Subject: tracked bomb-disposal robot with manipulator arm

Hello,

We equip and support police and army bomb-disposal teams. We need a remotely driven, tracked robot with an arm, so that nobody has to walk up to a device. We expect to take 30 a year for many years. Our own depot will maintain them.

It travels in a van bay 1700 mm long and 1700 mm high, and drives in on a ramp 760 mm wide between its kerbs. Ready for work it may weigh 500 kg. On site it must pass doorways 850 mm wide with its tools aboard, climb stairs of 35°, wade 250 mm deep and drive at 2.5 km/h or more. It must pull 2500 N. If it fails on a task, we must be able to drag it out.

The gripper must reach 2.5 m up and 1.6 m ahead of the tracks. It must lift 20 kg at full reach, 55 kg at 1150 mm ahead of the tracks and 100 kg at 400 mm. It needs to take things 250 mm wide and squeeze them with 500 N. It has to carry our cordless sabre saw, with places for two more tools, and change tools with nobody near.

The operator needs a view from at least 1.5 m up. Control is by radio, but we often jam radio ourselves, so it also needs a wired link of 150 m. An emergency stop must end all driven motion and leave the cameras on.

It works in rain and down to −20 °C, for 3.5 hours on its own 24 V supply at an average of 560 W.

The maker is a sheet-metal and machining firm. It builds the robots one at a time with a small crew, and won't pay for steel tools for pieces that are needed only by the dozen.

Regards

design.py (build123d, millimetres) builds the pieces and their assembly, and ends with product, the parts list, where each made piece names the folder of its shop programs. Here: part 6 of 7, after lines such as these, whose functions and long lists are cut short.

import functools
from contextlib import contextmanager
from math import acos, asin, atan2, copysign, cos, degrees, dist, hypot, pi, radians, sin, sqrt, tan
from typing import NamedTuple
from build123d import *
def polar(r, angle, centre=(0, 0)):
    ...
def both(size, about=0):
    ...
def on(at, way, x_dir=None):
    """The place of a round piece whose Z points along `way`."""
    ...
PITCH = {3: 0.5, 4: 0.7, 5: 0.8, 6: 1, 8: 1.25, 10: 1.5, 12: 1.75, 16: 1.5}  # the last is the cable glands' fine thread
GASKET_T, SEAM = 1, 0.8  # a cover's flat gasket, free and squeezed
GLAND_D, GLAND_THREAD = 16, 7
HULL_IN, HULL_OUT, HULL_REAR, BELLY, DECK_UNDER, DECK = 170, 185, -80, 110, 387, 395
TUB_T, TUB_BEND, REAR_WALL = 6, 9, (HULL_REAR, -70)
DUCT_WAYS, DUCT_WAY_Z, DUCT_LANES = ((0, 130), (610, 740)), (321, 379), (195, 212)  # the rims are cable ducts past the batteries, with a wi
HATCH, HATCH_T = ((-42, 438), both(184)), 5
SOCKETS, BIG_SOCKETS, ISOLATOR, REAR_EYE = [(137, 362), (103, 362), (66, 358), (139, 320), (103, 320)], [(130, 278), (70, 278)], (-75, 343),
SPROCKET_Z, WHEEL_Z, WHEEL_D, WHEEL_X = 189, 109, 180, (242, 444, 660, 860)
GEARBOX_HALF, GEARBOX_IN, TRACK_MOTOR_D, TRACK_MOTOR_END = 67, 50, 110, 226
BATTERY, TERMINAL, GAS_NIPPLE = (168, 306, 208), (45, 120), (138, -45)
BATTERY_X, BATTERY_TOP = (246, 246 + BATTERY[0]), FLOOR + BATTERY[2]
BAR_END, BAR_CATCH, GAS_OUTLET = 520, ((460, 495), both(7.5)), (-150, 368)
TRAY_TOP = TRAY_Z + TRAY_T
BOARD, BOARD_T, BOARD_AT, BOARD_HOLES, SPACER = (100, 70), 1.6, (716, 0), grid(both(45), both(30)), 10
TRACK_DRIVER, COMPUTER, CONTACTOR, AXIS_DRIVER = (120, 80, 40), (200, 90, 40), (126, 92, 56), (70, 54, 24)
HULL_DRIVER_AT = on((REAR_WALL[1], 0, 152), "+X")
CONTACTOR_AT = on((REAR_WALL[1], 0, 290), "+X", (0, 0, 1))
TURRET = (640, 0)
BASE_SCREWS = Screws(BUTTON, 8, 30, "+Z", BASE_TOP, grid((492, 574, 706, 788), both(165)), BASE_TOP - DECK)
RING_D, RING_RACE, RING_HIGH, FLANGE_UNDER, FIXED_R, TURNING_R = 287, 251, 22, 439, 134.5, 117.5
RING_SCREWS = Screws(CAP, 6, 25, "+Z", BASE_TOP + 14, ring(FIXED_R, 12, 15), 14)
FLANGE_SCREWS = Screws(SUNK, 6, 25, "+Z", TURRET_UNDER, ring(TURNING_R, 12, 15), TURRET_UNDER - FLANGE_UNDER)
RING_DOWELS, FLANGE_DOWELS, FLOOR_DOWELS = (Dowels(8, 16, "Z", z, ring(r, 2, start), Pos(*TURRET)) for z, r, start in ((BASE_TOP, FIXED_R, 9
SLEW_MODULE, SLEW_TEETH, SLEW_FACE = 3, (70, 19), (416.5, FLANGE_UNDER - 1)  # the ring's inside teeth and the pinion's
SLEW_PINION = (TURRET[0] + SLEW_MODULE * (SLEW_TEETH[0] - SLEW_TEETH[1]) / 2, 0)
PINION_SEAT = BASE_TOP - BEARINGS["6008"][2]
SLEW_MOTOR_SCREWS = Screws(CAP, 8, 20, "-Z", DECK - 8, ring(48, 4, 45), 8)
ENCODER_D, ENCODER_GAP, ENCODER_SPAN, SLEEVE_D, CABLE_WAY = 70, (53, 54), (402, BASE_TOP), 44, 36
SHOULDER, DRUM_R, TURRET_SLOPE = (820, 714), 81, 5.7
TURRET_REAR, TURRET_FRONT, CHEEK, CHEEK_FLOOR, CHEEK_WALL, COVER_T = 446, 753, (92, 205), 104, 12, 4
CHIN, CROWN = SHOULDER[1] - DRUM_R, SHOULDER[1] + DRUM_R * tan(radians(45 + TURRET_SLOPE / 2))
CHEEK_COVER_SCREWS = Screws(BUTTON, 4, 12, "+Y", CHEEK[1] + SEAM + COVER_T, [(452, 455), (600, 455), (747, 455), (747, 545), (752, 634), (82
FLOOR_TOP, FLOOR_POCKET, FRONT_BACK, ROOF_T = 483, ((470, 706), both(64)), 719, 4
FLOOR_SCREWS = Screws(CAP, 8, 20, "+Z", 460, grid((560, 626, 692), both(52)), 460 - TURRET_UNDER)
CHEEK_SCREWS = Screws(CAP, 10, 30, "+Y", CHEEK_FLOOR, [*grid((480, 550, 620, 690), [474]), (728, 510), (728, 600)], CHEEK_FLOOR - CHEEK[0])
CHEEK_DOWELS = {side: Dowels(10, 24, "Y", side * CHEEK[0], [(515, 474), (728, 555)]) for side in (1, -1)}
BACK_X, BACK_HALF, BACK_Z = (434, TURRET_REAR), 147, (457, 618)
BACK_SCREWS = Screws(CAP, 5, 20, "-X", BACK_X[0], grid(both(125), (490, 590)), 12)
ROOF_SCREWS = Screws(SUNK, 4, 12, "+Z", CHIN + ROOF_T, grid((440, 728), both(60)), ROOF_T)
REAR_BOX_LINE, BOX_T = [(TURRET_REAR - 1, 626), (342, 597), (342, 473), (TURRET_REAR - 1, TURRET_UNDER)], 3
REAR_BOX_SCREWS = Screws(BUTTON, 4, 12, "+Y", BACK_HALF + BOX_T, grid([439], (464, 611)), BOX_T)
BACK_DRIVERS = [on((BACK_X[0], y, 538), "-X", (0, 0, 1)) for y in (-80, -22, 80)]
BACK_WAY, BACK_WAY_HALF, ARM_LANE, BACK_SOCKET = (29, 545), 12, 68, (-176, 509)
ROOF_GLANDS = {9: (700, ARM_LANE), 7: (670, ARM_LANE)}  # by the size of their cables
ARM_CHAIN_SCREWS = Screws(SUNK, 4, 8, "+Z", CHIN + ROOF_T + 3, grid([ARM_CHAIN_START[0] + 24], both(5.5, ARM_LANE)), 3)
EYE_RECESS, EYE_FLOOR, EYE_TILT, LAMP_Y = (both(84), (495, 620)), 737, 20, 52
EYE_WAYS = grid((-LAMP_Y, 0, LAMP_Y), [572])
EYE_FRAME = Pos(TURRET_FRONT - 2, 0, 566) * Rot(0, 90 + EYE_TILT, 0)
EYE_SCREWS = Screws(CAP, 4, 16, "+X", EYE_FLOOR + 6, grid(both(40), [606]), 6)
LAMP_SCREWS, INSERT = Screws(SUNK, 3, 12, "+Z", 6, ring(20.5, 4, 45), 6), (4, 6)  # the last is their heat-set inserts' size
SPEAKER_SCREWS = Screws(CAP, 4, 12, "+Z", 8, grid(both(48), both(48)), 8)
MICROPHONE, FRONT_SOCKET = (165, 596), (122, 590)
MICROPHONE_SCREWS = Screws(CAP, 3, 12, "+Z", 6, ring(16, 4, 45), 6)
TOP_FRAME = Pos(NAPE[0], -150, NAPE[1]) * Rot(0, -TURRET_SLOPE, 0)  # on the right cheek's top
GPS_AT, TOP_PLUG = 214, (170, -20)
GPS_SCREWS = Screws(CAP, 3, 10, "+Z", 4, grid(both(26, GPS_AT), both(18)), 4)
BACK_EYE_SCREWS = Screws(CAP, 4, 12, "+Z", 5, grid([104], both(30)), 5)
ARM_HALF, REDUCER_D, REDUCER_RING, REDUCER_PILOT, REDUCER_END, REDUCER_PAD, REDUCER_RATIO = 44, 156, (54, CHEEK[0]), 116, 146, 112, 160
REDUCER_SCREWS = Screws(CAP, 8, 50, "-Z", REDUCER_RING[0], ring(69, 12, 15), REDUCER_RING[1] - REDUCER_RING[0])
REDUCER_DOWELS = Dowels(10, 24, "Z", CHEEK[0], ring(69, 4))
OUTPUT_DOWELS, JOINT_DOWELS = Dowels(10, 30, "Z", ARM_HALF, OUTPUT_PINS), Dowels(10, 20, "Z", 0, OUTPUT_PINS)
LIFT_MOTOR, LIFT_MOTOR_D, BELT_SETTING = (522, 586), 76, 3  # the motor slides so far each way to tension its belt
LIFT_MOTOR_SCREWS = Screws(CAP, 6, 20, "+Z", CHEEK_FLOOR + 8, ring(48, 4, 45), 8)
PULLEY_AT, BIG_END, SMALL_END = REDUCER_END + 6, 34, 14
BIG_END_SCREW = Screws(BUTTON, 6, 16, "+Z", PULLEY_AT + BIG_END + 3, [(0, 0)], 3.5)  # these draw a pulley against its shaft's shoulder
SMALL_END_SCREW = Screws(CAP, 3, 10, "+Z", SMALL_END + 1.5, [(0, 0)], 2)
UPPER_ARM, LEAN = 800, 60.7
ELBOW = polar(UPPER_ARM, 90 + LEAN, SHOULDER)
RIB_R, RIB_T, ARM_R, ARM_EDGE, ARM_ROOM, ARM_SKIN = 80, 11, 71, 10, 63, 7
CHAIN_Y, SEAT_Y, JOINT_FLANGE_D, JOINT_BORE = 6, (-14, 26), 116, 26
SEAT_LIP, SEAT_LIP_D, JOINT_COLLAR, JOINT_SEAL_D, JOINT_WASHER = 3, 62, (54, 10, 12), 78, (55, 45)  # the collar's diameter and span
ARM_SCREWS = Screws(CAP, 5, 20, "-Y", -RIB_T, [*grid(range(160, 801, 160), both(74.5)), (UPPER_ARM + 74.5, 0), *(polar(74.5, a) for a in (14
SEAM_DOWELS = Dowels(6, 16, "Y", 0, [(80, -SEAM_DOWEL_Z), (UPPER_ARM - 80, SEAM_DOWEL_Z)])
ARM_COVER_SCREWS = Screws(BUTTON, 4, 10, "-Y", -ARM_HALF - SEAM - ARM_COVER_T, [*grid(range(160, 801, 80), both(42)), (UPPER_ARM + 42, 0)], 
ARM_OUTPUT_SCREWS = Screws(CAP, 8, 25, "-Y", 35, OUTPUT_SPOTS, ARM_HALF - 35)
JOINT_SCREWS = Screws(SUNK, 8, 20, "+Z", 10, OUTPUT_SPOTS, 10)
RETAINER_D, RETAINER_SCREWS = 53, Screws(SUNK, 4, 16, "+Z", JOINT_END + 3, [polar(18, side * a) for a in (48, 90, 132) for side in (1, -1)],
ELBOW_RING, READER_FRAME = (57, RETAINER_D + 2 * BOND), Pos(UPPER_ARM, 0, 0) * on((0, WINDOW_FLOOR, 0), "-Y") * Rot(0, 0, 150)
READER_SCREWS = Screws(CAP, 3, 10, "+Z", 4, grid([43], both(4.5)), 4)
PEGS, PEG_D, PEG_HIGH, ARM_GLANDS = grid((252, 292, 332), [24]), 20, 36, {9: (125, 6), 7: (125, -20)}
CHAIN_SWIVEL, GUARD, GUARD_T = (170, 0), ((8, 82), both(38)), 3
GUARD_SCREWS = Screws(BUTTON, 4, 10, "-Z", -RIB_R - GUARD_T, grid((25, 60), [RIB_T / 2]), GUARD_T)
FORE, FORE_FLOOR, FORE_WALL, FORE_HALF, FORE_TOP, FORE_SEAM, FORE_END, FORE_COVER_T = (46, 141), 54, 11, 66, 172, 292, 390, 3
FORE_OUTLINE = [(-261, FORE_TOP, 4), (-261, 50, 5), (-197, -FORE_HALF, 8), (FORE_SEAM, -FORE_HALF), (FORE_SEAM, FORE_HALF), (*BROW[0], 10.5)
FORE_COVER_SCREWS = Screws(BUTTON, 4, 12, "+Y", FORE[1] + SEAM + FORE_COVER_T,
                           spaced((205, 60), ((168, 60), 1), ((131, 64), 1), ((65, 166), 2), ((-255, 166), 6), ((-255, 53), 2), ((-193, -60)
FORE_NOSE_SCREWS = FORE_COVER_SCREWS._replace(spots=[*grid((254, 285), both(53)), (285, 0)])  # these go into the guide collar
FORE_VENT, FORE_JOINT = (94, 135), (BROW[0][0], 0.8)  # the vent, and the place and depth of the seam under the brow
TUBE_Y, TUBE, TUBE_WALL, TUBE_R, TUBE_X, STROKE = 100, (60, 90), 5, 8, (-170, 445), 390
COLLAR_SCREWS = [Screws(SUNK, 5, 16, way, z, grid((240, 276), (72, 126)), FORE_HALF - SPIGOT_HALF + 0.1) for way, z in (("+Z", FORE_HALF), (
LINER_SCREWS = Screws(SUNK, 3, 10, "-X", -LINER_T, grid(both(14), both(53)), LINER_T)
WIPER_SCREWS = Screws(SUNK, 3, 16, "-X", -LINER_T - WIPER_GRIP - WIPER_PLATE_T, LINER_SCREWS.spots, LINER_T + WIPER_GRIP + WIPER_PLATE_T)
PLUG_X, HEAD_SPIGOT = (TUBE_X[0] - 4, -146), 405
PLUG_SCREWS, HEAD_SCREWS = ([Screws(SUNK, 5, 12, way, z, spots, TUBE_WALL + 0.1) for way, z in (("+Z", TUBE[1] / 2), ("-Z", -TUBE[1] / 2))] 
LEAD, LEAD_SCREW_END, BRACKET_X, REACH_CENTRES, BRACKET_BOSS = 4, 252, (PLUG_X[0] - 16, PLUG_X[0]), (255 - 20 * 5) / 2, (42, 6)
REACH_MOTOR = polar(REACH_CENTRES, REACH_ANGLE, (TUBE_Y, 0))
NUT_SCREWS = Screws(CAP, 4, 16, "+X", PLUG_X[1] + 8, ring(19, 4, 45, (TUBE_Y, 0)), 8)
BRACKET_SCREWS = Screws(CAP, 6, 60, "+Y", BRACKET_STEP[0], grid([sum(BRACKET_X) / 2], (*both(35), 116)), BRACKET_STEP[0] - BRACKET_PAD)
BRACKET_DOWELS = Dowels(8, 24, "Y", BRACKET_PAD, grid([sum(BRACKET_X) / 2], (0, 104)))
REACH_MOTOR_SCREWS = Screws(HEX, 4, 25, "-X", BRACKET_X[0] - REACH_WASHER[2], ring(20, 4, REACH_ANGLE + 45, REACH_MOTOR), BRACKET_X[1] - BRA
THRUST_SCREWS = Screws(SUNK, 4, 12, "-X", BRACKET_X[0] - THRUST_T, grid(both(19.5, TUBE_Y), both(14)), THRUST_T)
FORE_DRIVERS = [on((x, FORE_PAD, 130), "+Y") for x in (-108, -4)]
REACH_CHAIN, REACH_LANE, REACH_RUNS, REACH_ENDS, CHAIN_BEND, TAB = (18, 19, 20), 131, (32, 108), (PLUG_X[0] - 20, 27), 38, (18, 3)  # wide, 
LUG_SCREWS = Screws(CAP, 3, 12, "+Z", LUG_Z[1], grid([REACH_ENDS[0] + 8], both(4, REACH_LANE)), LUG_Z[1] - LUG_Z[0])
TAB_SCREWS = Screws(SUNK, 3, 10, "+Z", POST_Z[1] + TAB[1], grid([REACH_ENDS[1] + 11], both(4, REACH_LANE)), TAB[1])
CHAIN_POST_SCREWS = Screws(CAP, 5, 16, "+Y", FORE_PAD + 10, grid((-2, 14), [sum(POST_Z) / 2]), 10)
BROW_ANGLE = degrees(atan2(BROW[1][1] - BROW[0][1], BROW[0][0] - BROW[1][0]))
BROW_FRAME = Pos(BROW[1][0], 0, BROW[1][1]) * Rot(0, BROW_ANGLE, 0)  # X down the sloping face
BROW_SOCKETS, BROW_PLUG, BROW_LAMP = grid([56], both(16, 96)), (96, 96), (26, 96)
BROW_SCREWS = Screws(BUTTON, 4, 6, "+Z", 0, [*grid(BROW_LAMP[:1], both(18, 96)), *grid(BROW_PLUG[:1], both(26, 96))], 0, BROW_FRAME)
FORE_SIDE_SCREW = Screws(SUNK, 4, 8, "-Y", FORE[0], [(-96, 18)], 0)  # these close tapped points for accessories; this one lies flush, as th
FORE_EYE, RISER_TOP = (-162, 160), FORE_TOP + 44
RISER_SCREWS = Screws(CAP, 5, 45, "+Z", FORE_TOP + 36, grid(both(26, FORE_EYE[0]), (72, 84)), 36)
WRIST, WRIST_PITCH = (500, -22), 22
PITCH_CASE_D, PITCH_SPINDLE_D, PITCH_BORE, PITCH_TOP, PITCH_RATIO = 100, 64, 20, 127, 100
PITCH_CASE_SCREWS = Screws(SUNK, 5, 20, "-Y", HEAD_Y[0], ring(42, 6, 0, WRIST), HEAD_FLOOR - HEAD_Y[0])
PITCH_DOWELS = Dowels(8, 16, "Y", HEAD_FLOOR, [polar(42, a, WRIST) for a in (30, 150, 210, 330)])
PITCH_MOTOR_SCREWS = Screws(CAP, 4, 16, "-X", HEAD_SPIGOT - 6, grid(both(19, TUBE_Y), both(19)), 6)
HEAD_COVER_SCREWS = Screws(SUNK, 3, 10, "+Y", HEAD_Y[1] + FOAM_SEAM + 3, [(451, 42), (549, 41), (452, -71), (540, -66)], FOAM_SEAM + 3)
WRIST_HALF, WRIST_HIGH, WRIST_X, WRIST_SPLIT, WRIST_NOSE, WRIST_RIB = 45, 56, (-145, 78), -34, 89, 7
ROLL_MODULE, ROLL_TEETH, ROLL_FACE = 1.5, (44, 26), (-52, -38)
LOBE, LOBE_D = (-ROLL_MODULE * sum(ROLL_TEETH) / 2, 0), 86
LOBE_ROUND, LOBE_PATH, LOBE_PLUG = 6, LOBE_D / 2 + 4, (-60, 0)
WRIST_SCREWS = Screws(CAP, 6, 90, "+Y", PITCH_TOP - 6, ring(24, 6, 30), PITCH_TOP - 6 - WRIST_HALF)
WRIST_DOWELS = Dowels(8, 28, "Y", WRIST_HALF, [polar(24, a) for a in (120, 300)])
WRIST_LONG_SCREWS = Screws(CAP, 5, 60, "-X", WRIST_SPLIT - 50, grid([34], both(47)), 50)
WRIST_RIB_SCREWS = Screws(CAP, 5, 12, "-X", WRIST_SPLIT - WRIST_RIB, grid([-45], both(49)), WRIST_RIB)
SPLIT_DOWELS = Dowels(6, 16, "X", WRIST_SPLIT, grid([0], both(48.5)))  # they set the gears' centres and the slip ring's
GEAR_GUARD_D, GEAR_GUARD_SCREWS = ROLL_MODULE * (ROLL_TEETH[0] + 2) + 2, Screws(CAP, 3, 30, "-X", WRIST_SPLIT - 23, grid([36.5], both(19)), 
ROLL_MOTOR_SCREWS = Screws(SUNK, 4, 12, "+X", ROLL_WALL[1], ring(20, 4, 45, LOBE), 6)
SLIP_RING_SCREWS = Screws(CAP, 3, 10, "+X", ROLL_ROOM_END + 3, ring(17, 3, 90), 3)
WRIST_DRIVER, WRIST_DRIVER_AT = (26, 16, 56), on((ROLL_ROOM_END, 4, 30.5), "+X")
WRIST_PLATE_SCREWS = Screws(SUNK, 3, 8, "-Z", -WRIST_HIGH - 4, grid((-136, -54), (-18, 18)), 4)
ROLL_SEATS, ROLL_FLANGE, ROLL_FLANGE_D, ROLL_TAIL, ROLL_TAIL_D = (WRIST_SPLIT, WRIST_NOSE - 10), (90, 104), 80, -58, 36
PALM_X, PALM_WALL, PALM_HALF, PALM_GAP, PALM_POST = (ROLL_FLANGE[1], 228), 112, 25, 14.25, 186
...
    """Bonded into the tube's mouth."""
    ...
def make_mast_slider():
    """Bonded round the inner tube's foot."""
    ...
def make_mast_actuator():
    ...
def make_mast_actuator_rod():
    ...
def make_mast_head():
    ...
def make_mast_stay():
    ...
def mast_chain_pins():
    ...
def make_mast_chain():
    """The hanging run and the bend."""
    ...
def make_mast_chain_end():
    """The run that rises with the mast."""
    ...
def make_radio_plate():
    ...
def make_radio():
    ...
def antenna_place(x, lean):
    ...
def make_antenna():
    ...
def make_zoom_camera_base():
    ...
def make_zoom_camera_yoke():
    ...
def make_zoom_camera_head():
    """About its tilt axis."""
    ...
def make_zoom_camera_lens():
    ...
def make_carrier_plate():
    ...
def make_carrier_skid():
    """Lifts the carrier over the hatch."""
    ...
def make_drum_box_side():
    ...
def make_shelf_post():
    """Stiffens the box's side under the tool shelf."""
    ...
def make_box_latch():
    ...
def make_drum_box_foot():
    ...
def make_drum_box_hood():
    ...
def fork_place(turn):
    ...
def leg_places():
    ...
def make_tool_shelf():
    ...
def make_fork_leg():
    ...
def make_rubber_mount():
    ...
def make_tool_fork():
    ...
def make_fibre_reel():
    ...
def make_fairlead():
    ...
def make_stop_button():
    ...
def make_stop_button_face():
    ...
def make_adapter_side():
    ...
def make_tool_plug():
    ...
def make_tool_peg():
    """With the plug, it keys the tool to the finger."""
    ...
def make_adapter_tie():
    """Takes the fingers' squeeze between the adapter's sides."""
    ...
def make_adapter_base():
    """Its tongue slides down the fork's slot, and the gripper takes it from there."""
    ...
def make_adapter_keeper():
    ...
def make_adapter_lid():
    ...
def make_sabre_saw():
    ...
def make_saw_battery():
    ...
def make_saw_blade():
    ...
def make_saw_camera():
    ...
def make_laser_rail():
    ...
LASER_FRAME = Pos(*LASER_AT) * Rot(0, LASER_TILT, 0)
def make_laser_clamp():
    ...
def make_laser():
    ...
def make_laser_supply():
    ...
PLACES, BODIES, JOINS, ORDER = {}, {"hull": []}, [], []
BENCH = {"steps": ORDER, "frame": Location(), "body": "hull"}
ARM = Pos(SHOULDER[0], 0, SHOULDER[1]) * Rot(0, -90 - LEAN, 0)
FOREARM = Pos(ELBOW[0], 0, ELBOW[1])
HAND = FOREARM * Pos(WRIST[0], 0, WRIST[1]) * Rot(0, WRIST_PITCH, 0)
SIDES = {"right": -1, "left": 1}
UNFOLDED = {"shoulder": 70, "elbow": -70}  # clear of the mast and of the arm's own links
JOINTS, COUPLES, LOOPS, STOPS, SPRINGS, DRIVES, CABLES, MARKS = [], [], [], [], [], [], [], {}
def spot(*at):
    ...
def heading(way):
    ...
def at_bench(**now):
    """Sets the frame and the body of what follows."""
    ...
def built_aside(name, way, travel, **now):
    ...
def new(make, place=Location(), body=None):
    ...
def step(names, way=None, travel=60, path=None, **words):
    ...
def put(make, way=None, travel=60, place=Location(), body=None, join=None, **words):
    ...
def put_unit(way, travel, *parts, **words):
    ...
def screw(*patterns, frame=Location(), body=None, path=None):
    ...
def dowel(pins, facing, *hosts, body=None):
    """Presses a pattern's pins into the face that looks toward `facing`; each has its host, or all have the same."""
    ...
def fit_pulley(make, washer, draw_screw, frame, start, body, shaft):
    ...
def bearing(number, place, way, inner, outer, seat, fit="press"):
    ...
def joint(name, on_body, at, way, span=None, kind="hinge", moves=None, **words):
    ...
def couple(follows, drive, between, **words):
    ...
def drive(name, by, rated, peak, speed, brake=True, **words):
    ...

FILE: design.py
def fit_turret():
    pinion = Pos(*SLEW_PINION)
    with built_aside("slewing base", "+Z", 260):
        base = put(make_base_plate)
        hub = bearing("6008", pinion * Pos(0, 0, PINION_SEAT), "+Z", "slew motor", "hull", base)
        small = put(make_slew_pinion, "+Z", 50, pinion, "slew motor", ("press", hub))  # against an anvil under the inner ring, before the motor closes the bore
        put(make_base_cord, "-Z", 10)
        motor = put_unit("-Z", 70, (make_slew_motor, pinion), (make_slew_motor_shaft, pinion, "slew motor"))
        JOINS.append([small, motor[1], "glue"])
        screw(SLEW_MOTOR_SCREWS, frame=pinion)
        put(make_turret_encoder, "+Z", 30, AT_TURRET, join=("glue", base))
        with built_aside("slewing ring", "+Z", 40):  # each ring lies on the anvil as its dowels go in, so that the races take no force
            large, fixed = put_unit(None, 0, (make_slewing_ring_inner, AT_TURRET, "turret"), (make_slewing_ring_outer, AT_TURRET))
            dowel(RING_DOWELS, "-", fixed)
            dowel(FLANGE_DOWELS, "+", large, body="turret")
        screw(RING_SCREWS, frame=AT_TURRET)
    screw(BASE_SCREWS)
    joint("turret", "hull", (*TURRET, FLANGE_UNDER), "+Z", (-205, 205), after=UNFOLDED)
    joint("slew motor", "hull", (*SLEW_PINION, SLEW_FACE[0]), "+Z")
    with at_bench(body="turret"):
        with built_aside("turret flange", "+Z", 60, frame=AT_TURRET):
            flange = put(make_turret_flange)
            sleeve = put(make_turret_sleeve, "-Z", 60, join=("glue", flange))
            put(make_turret_encoder_rotor, "-Z", 20, join=("glue", sleeve))
        screw(FLANGE_SCREWS, frame=AT_TURRET)
        dowel(FLOOR_DOWELS, "+", flange)
        MARKS["turret floor"] = put(make_turret_floor, "+Z")
        screw(FLOOR_SCREWS)
    couple("slew motor", "turret", (small, large), ratio=SLEW_TEETH[0] / SLEW_TEETH[1])
    drive("turret", motor, 380, 700, 9.6)

def fit_cheek(name, side, output_body, output_joint, pins):
    """A cheek with its reducer, motor and belt; the two joints differ only in their motors."""
    centre, low, out = on((SHOULDER[0], 0, SHOULDER[1]), (0, side, 0), ARM_WAY), across(LIFT_MOTOR, side), (0, side, 0)
    fast, rotor = f"{name} reducer", f"{name} motor"
    housing = put(make_left_cheek if side > 0 else make_right_cheek)
    dowel(REDUCER_DOWELS._replace(frame=across(SHOULDER, side)), "-", housing)
    _, output, shaft = put_unit((0, -side, 0), 110, (make_reducer, across(SHOULDER, side)), (make_reducer_output, centre, output_body), (make_reducer_input, centre, fast))
    screw(REDUCER_SCREWS, frame=across(SHOULDER, side))
    dowel(pins._replace(level=ARM_HALF, frame=centre), "-", output, body=output_body)
    case, spindle = (make_lift_motor, make_lift_motor_shaft) if side > 0 else (make_elbow_motor, make_elbow_motor_shaft)
    motor = put_unit(out, 220, (case, low), (spindle, low, rotor))
    screw(LIFT_MOTOR_SCREWS, frame=low)
    pulleys = [fit_pulley(make_lift_pulley, make_big_end_washer, BIG_END_SCREW, frame, PULLEY_AT, *on_shaft) for frame, *on_shaft in ((low, rotor, motor[1]), (centre, fast, shaft))]
    strap = put(make_lift_belt, place=on((LIFT_MOTOR[0], side * PULLEY_AT, LIFT_MOTOR[1]), out, (SHOULDER[0] - LIFT_MOTOR[0], 0, SHOULDER[1] - LIFT_MOTOR[1])), in_place="wound")
    put(make_microphone, "+X", 30, microphone_place(side))
    screw(MICROPHONE_SCREWS, frame=microphone_place(side))
    joint(fast, "turret", (SHOULDER[0], side * PULLEY_AT, SHOULDER[1]), "+Y")
    joint(rotor, "turret", (LIFT_MOTOR[0], side * PULLEY_AT, LIFT_MOTOR[1]), "+Y")
    couple(fast, output_joint, (shaft, output), ratio=REDUCER_RATIO, unit=True)
    couple(rotor, fast, pulleys, belt=strap)
    MARKS[name] = motor
    return housing


def fit_hand():
    fingers = {"left": Location(), "right": Rot(180, 0, 0)}
    palm = put(make_palm)
    pins = [put(dowel_piece(PIN, 50), "+Z", 30, Pos(*at, -PALM_HALF), join=("press", palm)) for at in PIVOTS]
    jaws, lever, drawn = [], LINK_ANGLE - 90 - LEVER_SQUARE, LEVER / cos(radians(LINK_ANGLE - LEVER_SQUARE))
    with built_aside("linkage", "+Z", 60):
        cross = put(make_crosshead, place=Pos(CROSS_X, 0, 0), body="crosshead")
        for word, frame in fingers.items():
            inner, outer, finger, block = (f"{word} {part}" for part in ("inner link", "outer link", "finger", "block"))
            roots = [Pos(*PIVOTS[k]) for k in (0, 1)]
            tips = [root * Pos(*polar(LINK, LINK_ANGLE)) for root in roots]
            with at_bench(frame=HAND * frame):
                with built_aside(inner, "+Y", 40):
                    links = [put(make_inner_link, place=roots[0] * Rot(0, 0, LINK_ANGLE), body=inner)]
                    put(make_sliding_block, "+Z", 20, Pos(CROSS_X, CROSS_PIN, 0) * Rot(0, 0, lever), block)
                put(dowel_piece(PIN, 28), "+Z", 35, Pos(CROSS_X, CROSS_PIN, -LINK_HALF), "crosshead", ("press", cross))
                with built_aside(finger, "+X", 40, body=finger):
                    put(make_finger_contacts, "-Y", 40, tips[0], join=("glue", put(make_finger, place=tips[0])))
                    jaws.append(put(make_jaw, "-Y", 20, tips[0]))
                    put(make_contact_cover, "+Y", 20, tips[0])
                    screw(JAW_SCREWS, CONTACT_SCREWS, frame=tips[0])
                links.append(put(make_outer_link, "-X", 40, roots[1] * Rot(0, 0, LINK_ANGLE), outer))
                for link, tip, body in zip(links, tips, (inner, outer)):
                    up, down = ("+Z", "-Z") if word == "left" else ("-Z", "+Z")
                    pin = put(make_knuckle_pin, up, 38, tip * frame, body, ("press", link))
                    put(make_knuckle_circlip, down, 8, tip * frame, body, ("snap", pin))
                span = [a - LINK_ANGLE for a in LINK_RANGE]
                joint(inner, "hand", roots[0].position, "+Z", span)
                joint(outer, "hand", roots[1].position, "+Z", span)
                joint(finger, inner, tips[0].position, "-Z", span)
                LOOPS.append({"between": [outer, finger], "at": spot(*tips[1].position), "axis": heading("+Z")})
                joint(block, inner, (CROSS_X, CROSS_PIN, 0), (*polar(1, lever), 0), (LEVER - drawn, LEVER_REACH - drawn), "slide")
                LOOPS.append({"between": [block, "crosshead"], "at": spot(CROSS_X, CROSS_PIN, 0), "axis": heading("+Z")})
    motor = put_unit("-X", 90, (make_jaw_motor,), (make_jaw_spindle, Location(), "jaw spindle"))
    screw(JAW_DRIVE_SCREWS)
    shaft = put(make_roll_shaft, "-X", 130, ROLL_AXIS)
    screw(PALM_SCREWS)
    put(make_palm_top, "+Z", 30, join=("press", *pins))
    screw(PALM_TOP_SCREWS)
    housing = put(make_sight_housing, "+Z", 30)
    eye = on((SIGHT_X[1], 0, (PALM_HALF + SIGHT_TOP) / 2 + 1), "+X")
    lamp, lens = put_unit("+X", 30, (make_gripper_lamp, eye), (make_gripper_lens, eye))
    JOINS.extend([[lamp, housing, "glue"], [lens, lamp, "glue"]])
    put(make_rangefinder, "+Z", 30)
    screw(SIGHT_SCREWS)
    joint("jaws", "hand", (CROSS_X, 0, 0), "+X", (CROSS_SHUT - CROSS_X, CROSS_OPEN - CROSS_X), "slide", "crosshead")
    joint("jaw spindle", "hand", (PALM_X[0], 0, 0), "+X")
    STOPS.extend([{"joint": "jaws", "at": CROSS_SHUT - CROSS_X, "between": jaws}, {"joint": "jaws", "at": CROSS_OPEN - CROSS_X, "between": [cross, palm]}])
    couple("jaw spindle", "jaws", (motor[1], cross), ratio=-360 / PITCH[12])
    drive("jaws", motor, 6500, 7000, 1.85, False)  # at the crosshead: 600 N on each jaw, closing at 20 mm/s; the thread locks itself
    # 20 kg is the rating at full reach; the joints are sized for 55 kg at 1150 ahead of the tracks and 100 kg at 400
    MARKS["tool"] = {"on": palm, "at": spot(INNER_PIVOT[0] + LINK + JAW_X, 0, 0), "payload_kg": 20}
    return shaft


def fit_wrist():
    front = put(make_wrist_front)
    put(make_blanking_plug, "+X", 20, on((WRIST_NOSE - 2, *LOBE_PLUG), "+X"), join=("glue", front))
    rings = [bearing("61810", ROLL_AXIS * Pos(0, 0, x), way, "hand", "wrist", front) for x, way in zip(ROLL_SEATS, ("-X", "+X"))]
    bearing("6804", ROLL_PINION * Pos(0, 0, WRIST_SPLIT), "-X", "roll motor", "wrist", front)
    dowel(SPLIT_DOWELS, "-", front)
    with built_aside("gripper", "+X", 170, body="hand"):
        shaft = fit_hand()
    JOINS.extend([shaft, name, "press"] for name in rings)
    with at_bench(frame=HAND * ROLL_AXIS, body="hand"):
        put(make_roll_key, "+X", 20, join=("press", shaft))
        large = put(make_roll_gear, "-Z", 40)
        put(make_roll_circlip, "-Z", 20, join=("snap", shaft))
    put(make_gear_guard, "-X", 30)
    screw(GEAR_GUARD_SCREWS)
    put(make_wrist_gasket, "-X", 40)
    with built_aside("roll drive", "-X", 60):
        rear, pinion = put(make_wrist_rear), ROLL_PINION * Rot(0, 0, 180 / ROLL_TEETH[1])
        motor = put_unit("-X", 120, (make_roll_motor,), (make_roll_motor_shaft, pinion, "roll motor"))
        screw(ROLL_MOTOR_SCREWS)
        small = put(make_roll_pinion, "+X", 30, pinion, "roll motor", ("glue", motor[1]))
        put_unit("+X", 110, (make_slip_ring,), (make_slip_ring_rotor, Location(), "hand"))  # its encoder reads the roll past the slip clutch
        screw(SLIP_RING_SCREWS)
        put(make_wrist_driver, "+X", 110, WRIST_DRIVER_AT)
        screw(feet(WRIST_DRIVER, WRIST_DRIVER_AT))
        put(make_lobe_cap, "-X", 30, on((WRIST_X[0], *LOBE), "-X"), join=("glue", rear))
        put(make_wrist_skid, "-Z", 20)
        screw(WRIST_PLATE_SCREWS)
    screw(WRIST_LONG_SCREWS, WRIST_RIB_SCREWS)
    joint("wrist roll", "wrist", (WRIST_NOSE, 0, 0), "+X", moves="hand")
    joint("roll motor", "wrist", (ROLL_FACE[0], *LOBE), "+X")
    couple("roll motor", "wrist roll", (small, large), ratio=-ROLL_TEETH[0] / ROLL_TEETH[1])
    drive("wrist roll", motor, 48, 75, 28)


def fit_telescope():
    collar = put(make_guide_collar)
    liners = []
    for frame, way in zip(LINER_FRAMES, ("-X", "+X")):
        liners.append(put(make_tube_liner, way, 50, frame))
    screw(LINER_SCREWS, frame=LINER_FRAMES[0])
    for make in (make_tube_wiper, make_wiper_plate):
        put(make, "+X", 20, LINER_FRAMES[1])
    screw(WIPER_SCREWS, frame=LINER_FRAMES[1])
    with built_aside("sliding tube", "+X", 600, body="tube"):
        with built_aside("wrist head", "+X", 200):
            dowel(PITCH_DOWELS, "+", put(make_wrist_head))
            _, output, shaft = put_unit("+Y", 100, (make_pitch_reducer,), (make_pitch_reducer_output, FOREARM.inverse() * HAND, "wrist"), (make_pitch_reducer_input, Location(), "pitch motor"))
            screw(PITCH_CASE_SCREWS)
            dowel(WRIST_DOWELS._replace(frame=FOREARM.inverse() * HAND), "-", output, body="wrist")
            motor = put_unit("-X", 80, (make_pitch_motor,), (make_pitch_motor_shaft, Location(), "pitch motor"))
            screw(PITCH_MOTOR_SCREWS)
        put(make_sliding_tube, "-X", 190)
        screw(*HEAD_SCREWS)
    with built_aside("lead screw", "-X", 440):
        plug = put(make_tube_plug, body="tube")
        spindle, nut = put_unit("+X", 80, (make_lead_screw, Location(), "lead screw"), (make_lead_nut, Location(), "tube"))
        screw(NUT_SCREWS, body="tube")
    screw(*PLUG_SCREWS, body="tube")
    with built_aside("reach drive", "-X", 60):
        bracket = put(make_screw_bracket)
        JOINS.append([bearing("3201", on((BRACKET_X[0], TUBE_Y, 0), "+X"), "-X", "lead screw", "forearm", bracket), spindle, "press"])
        put(make_thrust_plate, "-X", 20)
        screw(THRUST_SCREWS)
        reach = put_unit("+X", 60, (make_reach_motor,), (make_reach_motor_shaft, Location(), "reach motor"))
        step([new(make_reach_washer, on((BRACKET_X[0], *at), "-X")) for at in REACH_MOTOR_SCREWS.spots], "-X", 20)
        screw(REACH_MOTOR_SCREWS)
    put(make_lock_nut, "-X", 30, body="lead screw")
    pulleys = [fit_pulley(make_reach_pulley, make_small_end_washer, SMALL_END_SCREW, on((LEAD_PULLEY_X, *at), "-X"), 0, *on_shaft) for at, *on_shaft in ((REACH_MOTOR, "reach motor", reach[1]), ((TUBE_Y, 0), "lead screw", spindle))]
    strap = put(make_reach_belt, place=on((LEAD_PULLEY_X, TUBE_Y, 0), "-X", (0, REACH_MOTOR[0] - TUBE_Y, REACH_MOTOR[1])), in_place="wound")
    joint("telescope", "forearm", (FORE_END, TUBE_Y, 0), "+X", (0, STROKE), "slide", "tube")
    joint("lead screw", "forearm", (BRACKET_X[0], TUBE_Y, 0), "+X")
    joint("reach motor", "forearm", (BRACKET_X[0], *REACH_MOTOR), "+X")
    joint("wrist pitch", "tube", (WRIST[0], WRIST_HALF, WRIST[1]), "+Y", (-120 - WRIST_PITCH, 95 - WRIST_PITCH), moves="wrist", after=UNFOLDED)
    joint("pitch motor", "tube", (HEAD_SPIGOT, TUBE_Y, 0), "+X")
    STOPS.extend([{"joint": "telescope", "at": 0, "between": [plug, bracket]}, {"joint": "telescope", "at": STROKE, "between": [plug, liners[0]]}])
    couple("lead screw", "telescope", (spindle, nut), ratio=-360 / LEAD, unit=True)
    couple("reach motor", "lead screw", pulleys, belt=strap)
    couple("pitch motor", "wrist pitch", (shaft, output), ratio=PITCH_RATIO, unit=True)
    drive("telescope", reach, 2000, 3000, 13.3)
    drive("wrist pitch", motor, 240, 400, 7.2)


def fit_zoom_camera(name, carrier, foot):
    yoke, head, tilt = f"{name} pan", f"{name} tilt", Pos(0, 0, EYE_AXIS) * Rot(0, EYE_DIP, 0)
    with at_bench(frame=BENCH["frame"] * foot, body=carrier):
        parts = put_unit("+Z", 40, (make_zoom_camera_base,), (make_zoom_camera_yoke, Location(), yoke), (make_zoom_camera_head, tilt, head), (make_zoom_camera_lens, tilt, head))
        JOINS.append([parts[3], parts[2], "glue"])
        screw(EYE_FOOT_SCREWS)
        joint(yoke, carrier, (0, 0, EYE_BASE), "+Z", (-180, 180))
        joint(head, yoke, (0, 0, EYE_AXIS), "+Y", both(90, -EYE_DIP))
    drive(yoke, parts[:2], 1.5, 3, 60)
    drive(head, parts[1:3], 1.5, 3, 60)


def fit_forearm():
    housing = put(make_forearm_housing)
    dowel(JOINT_DOWELS._replace(frame=ELBOW_SHAFT), "+", housing)
    dowel(BRACKET_DOWELS, "+", housing)
    shaft = put(make_joint_shaft, "-Y", 30, ELBOW_SHAFT)
    screw(JOINT_SCREWS, frame=ELBOW_SHAFT)
    put(make_joint_seal, "-Y", 90, ELBOW_SHAFT, join=("press", shaft))
    for make, frame in zip((make_axis_driver, make_forearm_hub), FORE_DRIVERS):
        put(make, "+Y", 100, frame)
        screw(feet(AXIS_DRIVER, frame))
    with built_aside("telescope", "+Y", 110):
        fit_telescope()
    screw(*COLLAR_SCREWS, BRACKET_SCREWS)
    with built_aside("reach chain", "+Y", 110):
        put(make_chain_post)
        put_unit("+Y", 40, (make_reach_chain, Pos(0, REACH_LANE, 0)), (make_reach_chain_end, Pos(0, REACH_LANE, 0), "tube"))
        screw(TAB_SCREWS)
    screw(CHAIN_POST_SCREWS)
    screw(LUG_SCREWS, body="tube")
    for make, at in (*((make_socket, at) for at in BROW_SOCKETS), (make_angled_plug, BROW_PLUG), (make_status_lamp, BROW_LAMP)):
        put(make, (sin(radians(BROW_ANGLE)), 0, cos(radians(BROW_ANGLE))), 30, BROW_FRAME * Pos(*at), join=("glue", housing))
    put(make_vent_plug, "-X", 30, on((FORE_OUTLINE[0][0], *FORE_VENT), "-X"), join=("glue", housing))  # lets the telescope breathe
    screw(BROW_SCREWS, FORE_SIDE_SCREW)
    put(make_forearm_gasket, "+Y", 20)
    put(make_forearm_cover, "+Y")
    screw(FORE_COVER_SCREWS, FORE_NOSE_SCREWS)
    return shaft


def fit_sprocket(x, frame, body, way):
    sprocket = put(make_chain_sprocket, way, 70, on((x, CHAIN_Y, 0), "+Y"), body)
    for turn in (0, 180):
        put(make_joint_key, way, 70, frame * Rot(0, 0, turn), body, ("press", sprocket))
    return sprocket

def fit_arm():
    with at_bench(body="turret"):
        # The seams of floor, front, cheeks, wedge, roof and rear box are closed with a bead of sealant that isn't drawn
        with built_aside("turret front", "+X", 60):
            front = put(make_turret_front)
            for at in EYE_WAYS:
                put(make_grommet, "-X", 15, on((FRONT_BACK, *at), "-X"), join=("press", front))
        for facing, pins in zip("+-", CHEEK_DOWELS.values()):
            dowel(pins, facing, MARKS["turret floor"], front)
        with built_aside("left cheek", "+Y", 110):
            left = fit_cheek("shoulder", 1, "upper arm", "shoulder", OUTPUT_DOWELS)
            put(make_angled_plug, "+X", 30, on((TURRET_FRONT, *FRONT_SOCKET), "+X", (0, 0, 1)), join=("glue", left))
        screw(CHEEK_SCREWS)
    with at_bench(frame=ARM, body="upper arm"):
        case = put(make_upper_arm_left, "-Y")
        screw(ARM_OUTPUT_SCREWS)
        step([new(make_arm_buffer, on((*at, -ARM_R), "-Z")) for at in PEGS], "-Z", 20)
        for d, (x, z) in ARM_GLANDS.items():
            put(gland_piece(d), "+Y", 25, on((x, ARM_HALF, z), "+Y"))
        put(make_arm_chain_end, "+Y", 20, across(CHAIN_SWIVEL, 1))
        ends = [(on((0, -ARM_HALF, 0), "+Y"), "chain drive"), (on((UPPER_ARM, FORE[0] + 10, 0), "-Y"), "forearm")]
        dowel(SEAM_DOWELS, "-", case)
        bearing("NJ1009", on((0, SEAT_Y[1], 0), "+Y"), "-Y", "chain drive", "upper arm", case)
        cone = bearing("32909", on((UPPER_ARM, SEAT_Y[1] + SEAT_LIP, 0), "+Y"), "+Y", "forearm", "upper arm", case)
        with built_aside("forearm", "+Y", 110, frame=FOREARM, body="forearm"):
            JOINS.append([fit_forearm(), cone, "press"])
        put(make_elbow_washer, "-Y", 70, on((UPPER_ARM, SEAT_Y[1], 0), "+Y"), "forearm")
        sprockets = [fit_sprocket(x, *end, "-Y") for x, end in ((UPPER_ARM, ends[1]), (0, ends[0]))]
        put(make_elbow_washer, "-Y", 30, on((UPPER_ARM, SEAT_Y[0], 0), "-Y"), "forearm")
        chain = put(make_elbow_chain, place=Pos(0, CHAIN_Y, 0), in_place="wound")  # laid in the open half, and tensioned through the window once the case is shut
        with built_aside("right half", "-Y", 70):
            case = put(make_upper_arm_right)
            race = bearing("NJ1009", on((0, SEAT_Y[0], 0), "-Y"), "+Y", "chain drive", "upper arm", case)
        screw(ARM_SCREWS)
        bearing("32909", on((UPPER_ARM, SEAT_Y[0] - SEAT_LIP, 0), "-Y"), "-Y", "forearm", "upper arm", case)
        with built_aside("shoulder shaft", "-Y", 100, frame=ARM * ends[0][0], body="chain drive"):
            shaft = put(make_joint_shaft, join=("press", race))
            put(make_joint_seal, "+Z", 90, join=("press", shaft))
            put(make_shoulder_shim, "+Z", 90, Pos(0, 0, JOINT_COLLAR[2]))
        with at_bench(body="forearm"):
            retainer = put(make_elbow_retainer, "-Y", 30, ends[1][0])
            screw(RETAINER_SCREWS, frame=ends[1][0])
            put(make_elbow_encoder_ring, "-Y", 20, ends[1][0], join=("glue", retainer))
        put(make_elbow_encoder, "-Y", 20, READER_FRAME)
        screw(READER_SCREWS, frame=READER_FRAME)
        put(make_shoulder_guard, "-Z", 20)
        screw(GUARD_SCREWS)
        put(make_upper_arm_gasket, "-Y", 20)
        put(make_upper_arm_cover, "-Y")
        screw(ARM_COVER_SCREWS)
    with at_bench(body="turret"):
        with built_aside("right cheek", "-Y", 110):  # its reducer's two pins enter the shoulder shaft's flange, which the forearm turns to meet them
            right = fit_cheek("elbow", -1, "chain drive", "chain drive", JOINT_DOWELS)
            put(make_socket, "-X", 30, on((TURRET_REAR, *BACK_SOCKET), "-X"), join=("glue", right))
            with at_bench(frame=TOP_FRAME):
                put(make_small_angled_plug, "+Z", 15, Pos(*TOP_PLUG), join=("glue", right))
            for make, screws in ((make_satellite_antenna, GPS_SCREWS), (make_magazine_camera, BACK_EYE_SCREWS)):
                put(make, "+Z", 30, TOP_FRAME)
                screw(screws, frame=TOP_FRAME)
        screw(flipped(CHEEK_SCREWS))
        put(make_cheek_gasket, "+Y", 20)
        put(make_cheek_gasket, "-Y", 20, Pos(0, -2 * CHEEK[1] - GASKET_T, 0))
        put(make_left_cheek_cover, "+Y")
        put(make_right_cheek_cover, "-Y")
        screw(CHEEK_COVER_SCREWS, flipped(CHEEK_COVER_SCREWS))
        put(make_loudspeaker, "-Y", 30, SPEAKER_FRAME)
        screw(SPEAKER_SCREWS, frame=SPEAKER_FRAME)
        with built_aside("camera wedge", "+X", 60):
            wedge = put(make_camera_wedge)
            with at_bench(frame=EYE_FRAME):
                inserts = step([new(make_threaded_insert, Pos(a, y + b)) for y in both(LAMP_Y) for a, b in LAMP_SCREWS.spots], "+Z", 10)
            JOINS.extend([name, wedge, "press"] for name in inserts)
        screw(EYE_SCREWS)
        with at_bench(frame=EYE_FRAME):
            put(make_front_camera, "+Z", 20, join=("glue", wedge))
            for y in both(LAMP_Y):
                lamp, lens = put_unit("+Z", 20, (make_lamp, Pos(0, y)), (make_lamp_lens, Pos(0, y)))
                JOINS.append([lens, lamp, "glue"])
                screw(LAMP_SCREWS, frame=Pos(0, y))
        put(make_turret_back, "-X")
        screw(BACK_SCREWS)
        for make, frame in zip((make_axis_driver, make_turret_hub, make_axis_driver), BACK_DRIVERS):
            put(make, "-X", 40, frame)
            screw(feet(AXIS_DRIVER, frame))
        put(make_turret_roof, "-X", 330)
        screw(ROOF_SCREWS)
        for d, at in ROOF_GLANDS.items():
            put(gland_piece(d), "+Z", 25, Pos(*at, CHIN + ROOF_T))
        put(make_arm_chain, place=Pos(0, ARM_LANE, 0), in_place="wound")
        screw(ARM_CHAIN_SCREWS, path=[(0, 0, 30), (0, -ARM_LANE, 0), (-330, 0, 0)])
        with built_aside("rear box", "-X", 110):
            hood = put(make_rear_box_hood)
            put(make_rear_box_side, "+Y", join=("weld", hood))
            put(make_rear_box_side, "-Y", place=Pos(0, -2 * BACK_HALF - BOX_T, 0), join=("weld", hood))
        screw(REAR_BOX_SCREWS, flipped(REAR_BOX_SCREWS))
    joint("shoulder", "turret", (SHOULDER[0], 0, SHOULDER[1]), "+Y", (LEAN - 85, LEAN + 144), moves="upper arm")
    joint("elbow", "upper arm", (ELBOW[0], FORE[0], ELBOW[1]), "+Y", (-210, 10), moves="forearm")
    joint("chain drive", "upper arm", (SHOULDER[0], CHAIN_Y, SHOULDER[1]), "+Y")
    couple("chain drive", "elbow", sprockets, belt=chain)  # the elbow's motor turns with the sum of elbow and shoulder; its couples show the elbow's share
    drive("shoulder", MARKS["shoulder"], 1300, 2000, 9.6)
    drive("elbow", MARKS["elbow"], 700, 1100, 9.6, **{"with": "shoulder"})
    with at_bench(frame=FOREARM, body="forearm"):
        with built_aside("wrist", "-Y", 150, frame=HAND, body="wrist"):
            fit_wrist()
        screw(WRIST_SCREWS, frame=FOREARM.inverse() * HAND, body="wrist")
        put(make_head_gasket, "+Y", 20, body="tube")
        put(make_head_cover, "+Y", body="tube")
        screw(HEAD_COVER_SCREWS, body="tube")
        with built_aside("arm camera", "+Z", 40):  # camera and riser are bedded in sealant that isn't drawn
            put(make_camera_riser)
            fit_zoom_camera("arm camera", "forearm", Pos(*FORE_EYE, RISER_TOP))
        screw(RISER_SCREWS)
        with built_aside("laser rail", "+X", 80):
            put(make_laser_rail)
            clamp = put(make_laser_clamp, "+Z", 40)
            put(make_laser_supply, "+Z", 40, LASER_BOX_AT)
            screw(LASER_FOOT_SCREWS, feet(LASER_BOX, LASER_BOX_AT))
        screw(LASER_RAIL_SCREWS)
        put(make_laser, (-cos(radians(LASER_TILT)), 0, sin(radians(LASER_TILT))), 150, LASER_FRAME, join=("clamp", clamp))


def fit_mast():
    put(make_mast_plug, "+Z")
    screw(MAST_PLUG_SCREWS)
    put(make_mast_guard, "-X")
    screw(MAST_GUARD_SCREWS)
    put(make_mast_stay, "+Z")
    screw(STAY_SCREWS)
    actuator = put_unit("+Z", 60, (make_mast_actuator,), (make_mast_actuator_rod, Location(), "mast"))
    outer = put(make_mast_tube, "+Z", 860)
    screw(MAST_SIDE_SCREWS, STAY_CLAMP_SCREWS)
    put(make_mast_chain, "-X", 30, Pos(MAST_CHAIN_X, 0, 0))
    screw(MAST_CHAIN_SCREWS)
    put(make_grommet, "+Y", 15, on((MAST[0], MAST[1] + MAST_TUBE / 2, MAST_PLUG_TOP + 10), "+Y"), join=("press", outer))
    with built_aside("mast", "+Z", 700, body="mast"):
        inner = put(make_mast_inner_tube)
        slider = put(make_mast_slider, "-Z", 100, join=("glue", inner))
    liner = put(make_mast_liner, "+Z", 130, join=("glue", outer))
    with at_bench(body="mast"):
        with built_aside("mast head", "+Z", 50):
            put(make_mast_head)
            fit_zoom_camera("mast camera", "mast", Pos(*MAST, MAST_HEAD[1]))
        screw(MAST_TOP_SCREWS, ROD_SCREW)
        with built_aside("radio", "-Y", 40):
            put(make_radio_plate)
            put(make_radio, "-Y", 30)
            screw(RADIO_SCREWS)
        screw(RADIO_PLATE_SCREWS)
        put(make_mast_chain_end, "-X", 40, Pos(MAST_CHAIN_X, 0, 0))
        screw(CHAIN_END_SCREWS)
        for x, lean in ANTENNAS:
            put(make_antenna, (sin(radians(lean)), 0, cos(radians(lean))), 30, antenna_place(x, lean))
    joint("mast", "hull", (*MAST, MAST_Z[1]), "+Z", (0, MAST_STROKE), "slide")
    STOPS.extend([{"joint": "mast", "at": 0, "between": actuator}, {"joint": "mast", "at": MAST_STROKE, "between": [slider, liner]}])
    drive("mast", actuator, 400, 600, 25, False)


def fit_magazine():
    step([new(make_carrier_skid, Pos(0, y, 0)) for y in both(SKID_Y + 8)], "+Z")
    with built_aside("drum box", "+Z", 60):
        put(make_carrier_plate)
        put(make_fibre_reel, "+Z")
        put(make_fairlead, "+Z")
        screw(REEL_SCREWS, FAIRLEAD_SCREWS)
        with built_aside("drum hood", "+Z", 240):
            hood, sides = put(make_drum_box_hood), []
            for side, y in ((-1, -BOX_HALF - BOX_SIDE_T), (1, BOX_HALF)):
                sides.append(put(make_drum_box_side, (0, side, 0), place=Pos(0, y, 0), join=("weld", hood)))
                put(make_drum_box_foot, "-Z", 30, Pos(0, side * (BOX_HALF - BOX_FOOT[1][1]), 0), join=("weld", sides[-1]))
                put(make_shelf_post, (0, side, 0), place=Pos(0, y + (BOX_SIDE_T if side > 0 else -POST_T), 0), join=("weld", sides[-1]))
            put(make_tool_shelf, "-X", 140, join=("weld", *sides))
            put(make_grommet, "+Y", 15, on((BOX_WAY[0], -BOX_HALF, BOX_WAY[1]), "+Y"), join=("press", sides[0]))
        screw(BOX_SCREWS, BOX_SIDE_SCREW, flipped(BOX_SIDE_SCREW))
        for at in BOX_LATCH_AT:
            put(make_box_latch, "+Z", 20, Pos(*at, CARRIER_Z[1]))
            screw(BOX_LATCH_SCREWS, frame=Pos(*at, CARRIER_Z[1]))
        put_unit("+Z", 30, (make_stop_button,), (make_stop_button_face,))
        screw(STOP_SCREWS)
        for place in leg_places():
            put(make_fork_leg, "+Z", 30, place)
            screw(FORK_LEG_SCREWS, frame=place)
        for turn in FORK_TURNS:
            with at_bench(frame=fork_place(turn) * FORK_FRAME):
                step([new(make_rubber_mount, Pos(*at, -MOUNT[1])) for at in FORK_SCREWS.spots], "+Z", 20)
                MARKS[turn] = put(make_tool_fork, "+Z", 20)
                screw(FORK_SCREWS._replace(frame=Location()))
    screw(CARRIER_SCREWS)
    with at_bench(frame=fork_place(FORK_TURNS[2]) * FORK_FRAME):
        with built_aside("saw", "+X", 150):
            base = put(make_adapter_base, join=("rests", MARKS[FORK_TURNS[2]]))
            cheeks = [put(make_adapter_side, "+Z", place=Pos(0, y, 0), join=("weld", base)) for y in (-2 * SAW_HALF - ADAPTER_T, 0)]
            put(make_adapter_tie, "+X", 100, across(SAW_PEG, 1))
            for cheek_plate, side in zip(cheeks, SIDES.values()):
                put(make_tool_plug, (0, side, 0), 25, across(SAW_SOCKET, side) * Pos(0, 0, SAW_HALF + ADAPTER_T), join=("glue", cheek_plate))
                put(make_tool_peg, (0, side, 0), 25, across(SAW_PEG, side) * Pos(0, 0, SAW_HALF + ADAPTER_T))
                screw(PEG_SCREW, frame=across(SAW_PEG, side))
            put(make_small_angled_plug, "+Z", 15, Pos(*ADAPTER_PLUG, FORK_T + 6) * Rot(0, 0, 180), join=("glue", base))
            put(make_adapter_keeper, "-Z", 20)
            screw(TONGUE_SCREWS)
            put_unit("+Z", 220, (make_sabre_saw,), (make_saw_battery,), (make_saw_blade,), (make_saw_camera,))
            screw(SAW_SCREWS, flipped(SAW_SCREWS))
            put(make_adapter_lid, "+Z", 30)
            screw(ADAPTER_LID_SCREWS)


# ======== Cables ========
# Supply: two 12.8 V 120 Ah lithium batteries in series; 24 V through the isolator, the 200 A fuse and the two contactors in the power box, in 35 mm2.
#   24 V drives, 150 A when towing and 300 A for seconds, cut by the contactors: two track drivers (80 A, 160 A peak, with the brakes), four two-channel axis drivers (50 A peak) and the wrist's:
#     hull: slew motor and mast actuator; turret: shoulder motor, elbow motor; forearm: reach and pitch motors; wrist: roll and jaw motors.
#     Each has its own fused cable from the power box, with CAN in it; the arm's (9 mm, 25 A) ends on the forearm's driver, and loops on from there to the wrist's (6 mm, 10 A).
#     The motors of both camera heads and of the reel, 80 W in all, are fed from here too, by one more core in the cables of the cameras, the hubs and the reel.
#     A motor's cable carries its power, brake and encoder; the turret's encoder has a cable to the hull's driver, the shoulder's and elbow's reducers report
#     through the turret hub, the elbow's encoder through the forearm hub, the pitch reducer through its motor's cable, and the slip ring to the wrist's driver.
#   24 V controls, 10 A, ahead of the contactors, so that a stop leaves the cameras on: computer, safety board, both hubs, zoom cameras, the reel's fibre converter, radio and laser supply.
#     A 7 mm cable with the network in it runs from the power box to the turret hub, and a second from there to the forearm hub. No motor of the arm hangs on a hub.
#   12 V, 3 A, from the turret hub: fixed cameras and lamps; 5 V, 0.5 A: microphones and satellite antenna. The hub drives the loudspeaker.
#   12 V, 1 A, and video, from the forearm hub by a 4 mm cable and the slip ring: gripper camera, rangefinder, and the fingers' contacts, which carry a tool's trigger and camera.
#   Each of the stop button's two break contacts lies in the coil circuit of one contactor, on the safety board; there a watchdog of its own
#     drops the coil if the link fails, and stays off while the other contactor's mirror contact reports it welded.
#   The trunks run through the hull's rims, the turret's centre, a cable chain, the upper arm, the elbow's hollow shaft,
#     the telescope's cable chain, the sliding tube, a slack turn under the head's cover, the pitch spindle and the gear guard.
#   The four through the turret are torsion cables, which lie loose from the power box to the turret's back.
BODY_FRAMES = {"upper arm": ARM, "forearm": FOREARM, "tube": FOREARM, "wrist": HAND, "hand": HAND}
BODY_FRAMES.update({f"{word} {part}": HAND * Rot(turn, 0, 0) * Pos(*PIVOTS[0]) * place for word, turn in (("left", 0), ("right", 180))
                    for part, place in (("inner link", Rot(0, 0, LINK_ANGLE)), ("finger", Pos(*polar(LINK, LINK_ANGLE))))})


def cable(d, *route, finish="black rubber"):
    """A route is points, each in the frame of the body named last."""
    stations = []
    for entry in route:
        if isinstance(entry, str):
            body = entry
        else:
            stations.append((body, (BODY_FRAMES.get(body, Location()) * Pos(*entry)).position))
    points = [at for _, at in stations]
    ways = [(b - a).normalized() for a, b in zip(points[:1] + points, points[1:] + points[-1:])]
    CABLES.append({"d": d, "finish": finish, "through": [[body, [round(v, 1) for v in at], [round(v, 3) for v in way]] for (body, at), way in zip(stations, ways)]})


BOX_FACE, (BOX_LOW, BOX_HIGH) = REAR_WALL[1] + CONTACTOR[2], both(CONTACTOR[0] / 2 - 9, CONTACTOR_AT.position.Z)
HULL_DRIVER_FACE, HULL_DRIVER_Z = REAR_WALL[1] + AXIS_DRIVER[2], HULL_DRIVER_AT.position.Z


def duct(side, lane, z):
    """The way forward through a rim of the hull, in its inner or outer lane."""
    (rear, _), (_, front), out = *DUCT_WAYS, 36 * lane
    half = [(38 - out, 132), (72 - out, HULL_OUT - 8), (130 - out, DUCT_LANES[lane]), (200, DUCT_LANES[lane])]
    return [(rear + x, side * y, z) for x, y in half] + [(front - x, side * y, z) for x, y in half[::-1]]

def lay_hull_cables():
    pole, (rear, front) = BATTERY_TOP + 8, both(TERMINAL[0], BATTERY_X[1])
    box, low, high, y, (axis, axis_z) = BOX_FACE, BOX_LOW, BOX_HIGH, TERMINAL[1], (HULL_DRIVER_FACE, HULL_DRIVER_Z)
    driver, computer, board, (board_in, board_out) = TRAY_TOP + TRACK_DRIVER[2], TRAY_TOP + COMPUTER[2], TRAY_TOP + SPACER + 12, both(42, BOARD_AT[0])
    red, hose = dict(finish="#b3201a plastic"), dict(finish="#d8d8d0 plastic")
    # Only the rear battery's own leads and hose cross the hatchway. The front one's have a loop, and are undone once it has slid back
    cable(12, "hull", (rear, y, pole), (BATTERY_X[1], y, 354), (front, y, pole))
    cable(12, "hull", (rear, -y, pole), (rear - 45, -y, 356), (120, -90, 350), (20, ISOLATOR[0], ISOLATOR[1]), (HULL_REAR + 34, *ISOLATOR), **red)
    cable(12, "hull", (HULL_REAR + 34, -68, 336), (5, -66, 330), (34, -44, high - 4), (16, -20, high), (box, -16, high), **red)
    cable(12, "hull", (box, 12, high), (24, -10, 366), (12, -80, 368), *duct(-1, 1, 363), (752, -84, 364), (690, -66, 368), (600, -100, 364), (front + 45, -y, 356), (front, -y, pole))
    (along, aside), (out_y, out_z), barb = GAS_NIPPLE, GAS_OUTLET, HULL_REAR + 20
    cable(6, "hull", (BATTERY_X[1] - along, -aside, pole), (250, 40, 360), (120, -30, 378), (10, -110, 380), (-36, out_y + 4, out_z + 2), (barb, out_y + 4, out_z), **hose)
    cable(6, "hull", (barb, out_y - 4, out_z), (-30, out_y - 4, out_z + 4), *duct(-1, 1, 374)[1:], (760, -76, 376), (690, -58, 378), (600, -50, 368), (BATTERY_X[1] + along + 14, aside, 356), (BATTERY_X[1] + along, aside, pole), **hose)
    for side in SIDES.values():
        cable(16, "hull", (box, side * 20, low), (22, side * 24, low + 30), (4, side * 70, 316), *duct(side, 1, 330), (752, side * 96, 290), (690, side * 100, 262), (654, side * 100, 236), (649, side * 100, driver))
        cable(16, "hull", (120, side * 110, SPROCKET_Z + TRACK_MOTOR_D / 2), (100, side * 84, 290), (40, side * 74, 330), *duct(side, 1, 347), (776, side * 106, 310), (760, side * 100, 250), (751, side * 100, driver))
    cable(8, "hull", (box, 0, low), (16, 0, 212), (0, 10, 168), (-24, 22, axis_z + 10), (axis, 26, axis_z + 10))
    rise = lambda off: [(axis, -26, axis_z + off), (-10, -16, axis_z + off + 6), (44 + off, 6, 230), (44 + off, 50, 330)]
    cable(8, "hull", *rise(0), *duct(1, 0, 362), (716, 90, 330), (716, 62, 270), (SLEW_PINION[0], 33, 250))  # slew motor
    cable(4, "hull", *rise(9), *duct(1, 0, 370), (690, 84, 372), (630, 42, 372), (611, 10, 378), (611, 0, 390), (611, 0, ENCODER_SPAN[0]))
    cable(8, "hull", (box, 0, high), (36, -30, 350), *duct(-1, 0, 347), (700, -80, 300), (668, -50, 230), (board_in, -8, board))  # the board's supply, the coils and the mirror contacts
    cable(6, "hull", (board_out, 0, board), (board_out + 8, 8, 205), (800, 50, 240), (834, 91, computer))
    cable(9, "hull", (box, 24, high), (28, 60, 350), *duct(1, 0, 351), (744, 72, 330), (806, 76, 260), (826, 91, computer))
    cable(4, "hull", (HULL_REAR + 14, *REAR_EYE), (-10, -88, 290), (26, -100, 340), *duct(-1, 0, 356), (750, -72, 340), (826, -80, 260), (845, -91, computer))
    for (y, z), deep, d in (*((at, 24, 7) for at in BIG_SOCKETS), *((at, 16, 4) for at in SOCKETS)):
        cable(d, "hull", (HULL_REAR + deep, y, z), (-30, y - 4, z), (4, (y + 20) / 2, (z + high) / 2), (8, 32, high - 4), (box, 24, high - 3))
    (x, stop), (_, reel) = DECK_PLUGS
    outlet, under = DECK + HATCH_T + 18, DECK + HATCH_T - 10
    cable(4, "hull", (BOX_WAY[0], STOP_BLOCK[1][1], BOX_WAY[1]), (BOX_WAY[0], -188, BOX_WAY[1]), (245, -176, 430), (130, -174, 432), (104, -146, 428), (x + 42, stop, outlet + 2), (x + 26, stop, outlet))
    cable(4, "hull", (x, stop, under), (x + 30, stop + 20, 372), (x + 20, -84, 366), (x - 14, -100, 363), *duct(-1, 0, 363), (690, -70, 300), (660, -44, 240), (656, 0, 200), (board_in, 20, board))
    cable(4, "hull", (REEL[0] - 45, -REEL_HALF, 446), (112, -120, 440), (x + 44, reel, outlet + 4), (x + 26, reel, outlet))
    cable(4, "hull", (x, reel, under), (x + 30, reel + 30, 370), (40, -46, 356), (box, -26, high))


def lay_mast_cables():
    x, pins = MAST_CHAIN_X, [(MAST_CHAIN_X, *at) for at in mast_chain_pins()]
    gland = lambda d: [(at, *MAST_GLANDS[d]) for at in (-40, HULL_REAR + GLAND_THREAD, HULL_REAR - 16)]
    chain = ["hull", *pins[:15], "mast", *pins[15::8]]
    cable(7, "hull", (BOX_FACE, -26, BOX_LOW), (14, -36, 262), (6, -80, 296), (-12, -116, 334), *gland(7), (-130, -122, 375), (-160, -124, 450), (-165, -134, 820), (-180, -130, 868), (-208, -130, 868), *chain,
          (x - 2, -200, 1070), (-226, -186, 1100), (MAST[0] - 44, MAST[1], MAST_HEAD[1] + 22))
    cable(14, *chain)  # the sleeve round it in the chain
    cable(4, "hull", (HULL_DRIVER_FACE, -26, HULL_DRIVER_Z - 9), (0, -34, 150), (34, -40, 230), (20, -70, 280), (-10, -116, 304), *gland(4), (-130, -122, 325), (-158, -120, MAST_PLUG_TOP + 2), (MAST[0], -136, MAST_PLUG_TOP + 10), (MAST[0], MAST[1] + 21, MAST_PLUG_TOP + 10))
    cable(7, "mast", pins[-1], (x - 6, -203, 1056), (-252, -212, 1040), (-272, -232, 980), (-274, -246, 925), (RADIO[0] - 20, RADIO_Y - 22, RADIO_Z[0] + 22))
    cable(6, "mast", (RADIO[0] + 25, RADIO_Y - 22, RADIO_Z[0] - 65), (-220, -248, 782), (-185, -238, 775), (-160, -226, 840), (-162, -222, 960), (-162, -232, 1060), (-164, -232, 1102), (MAST[0], MAST[1] - 35, MAST_HEAD[1] + 22))  # the camera's network lead to the radio
    saw = lambda *points: ("hull", *(tuple((fork_place(FORK_TURNS[2]) * FORK_FRAME * Pos(*at)).position) for at in points))
    for side in SIDES.values():  # the saw's remote trigger
        cable(4, *saw((SAW_SOCKET[0], side * 29, SAW_SOCKET[1]), (132, side * 14, 48), (118, side * 10, 62), (114, side * 10, 76)))
    cable(4, *saw((-133, 0, 41), (-112, 0, 18), (-70, 0, 8), (-20, 0, 11), (6, 0, 12.5), (17, 0, 15), (34, 0, 22), (88, 0, 26), (ADAPTER_PLUG[0] - 7, 0, 23)))  # its camera
    cable(4, *saw((ADAPTER_PLUG[0] + 26, 0, FORK_T + 24), (196, 0, 42), (186, -8, 58), (160, -14, 56), (140, -16, 48), (SAW_SOCKET[0], -29, SAW_SOCKET[1])))
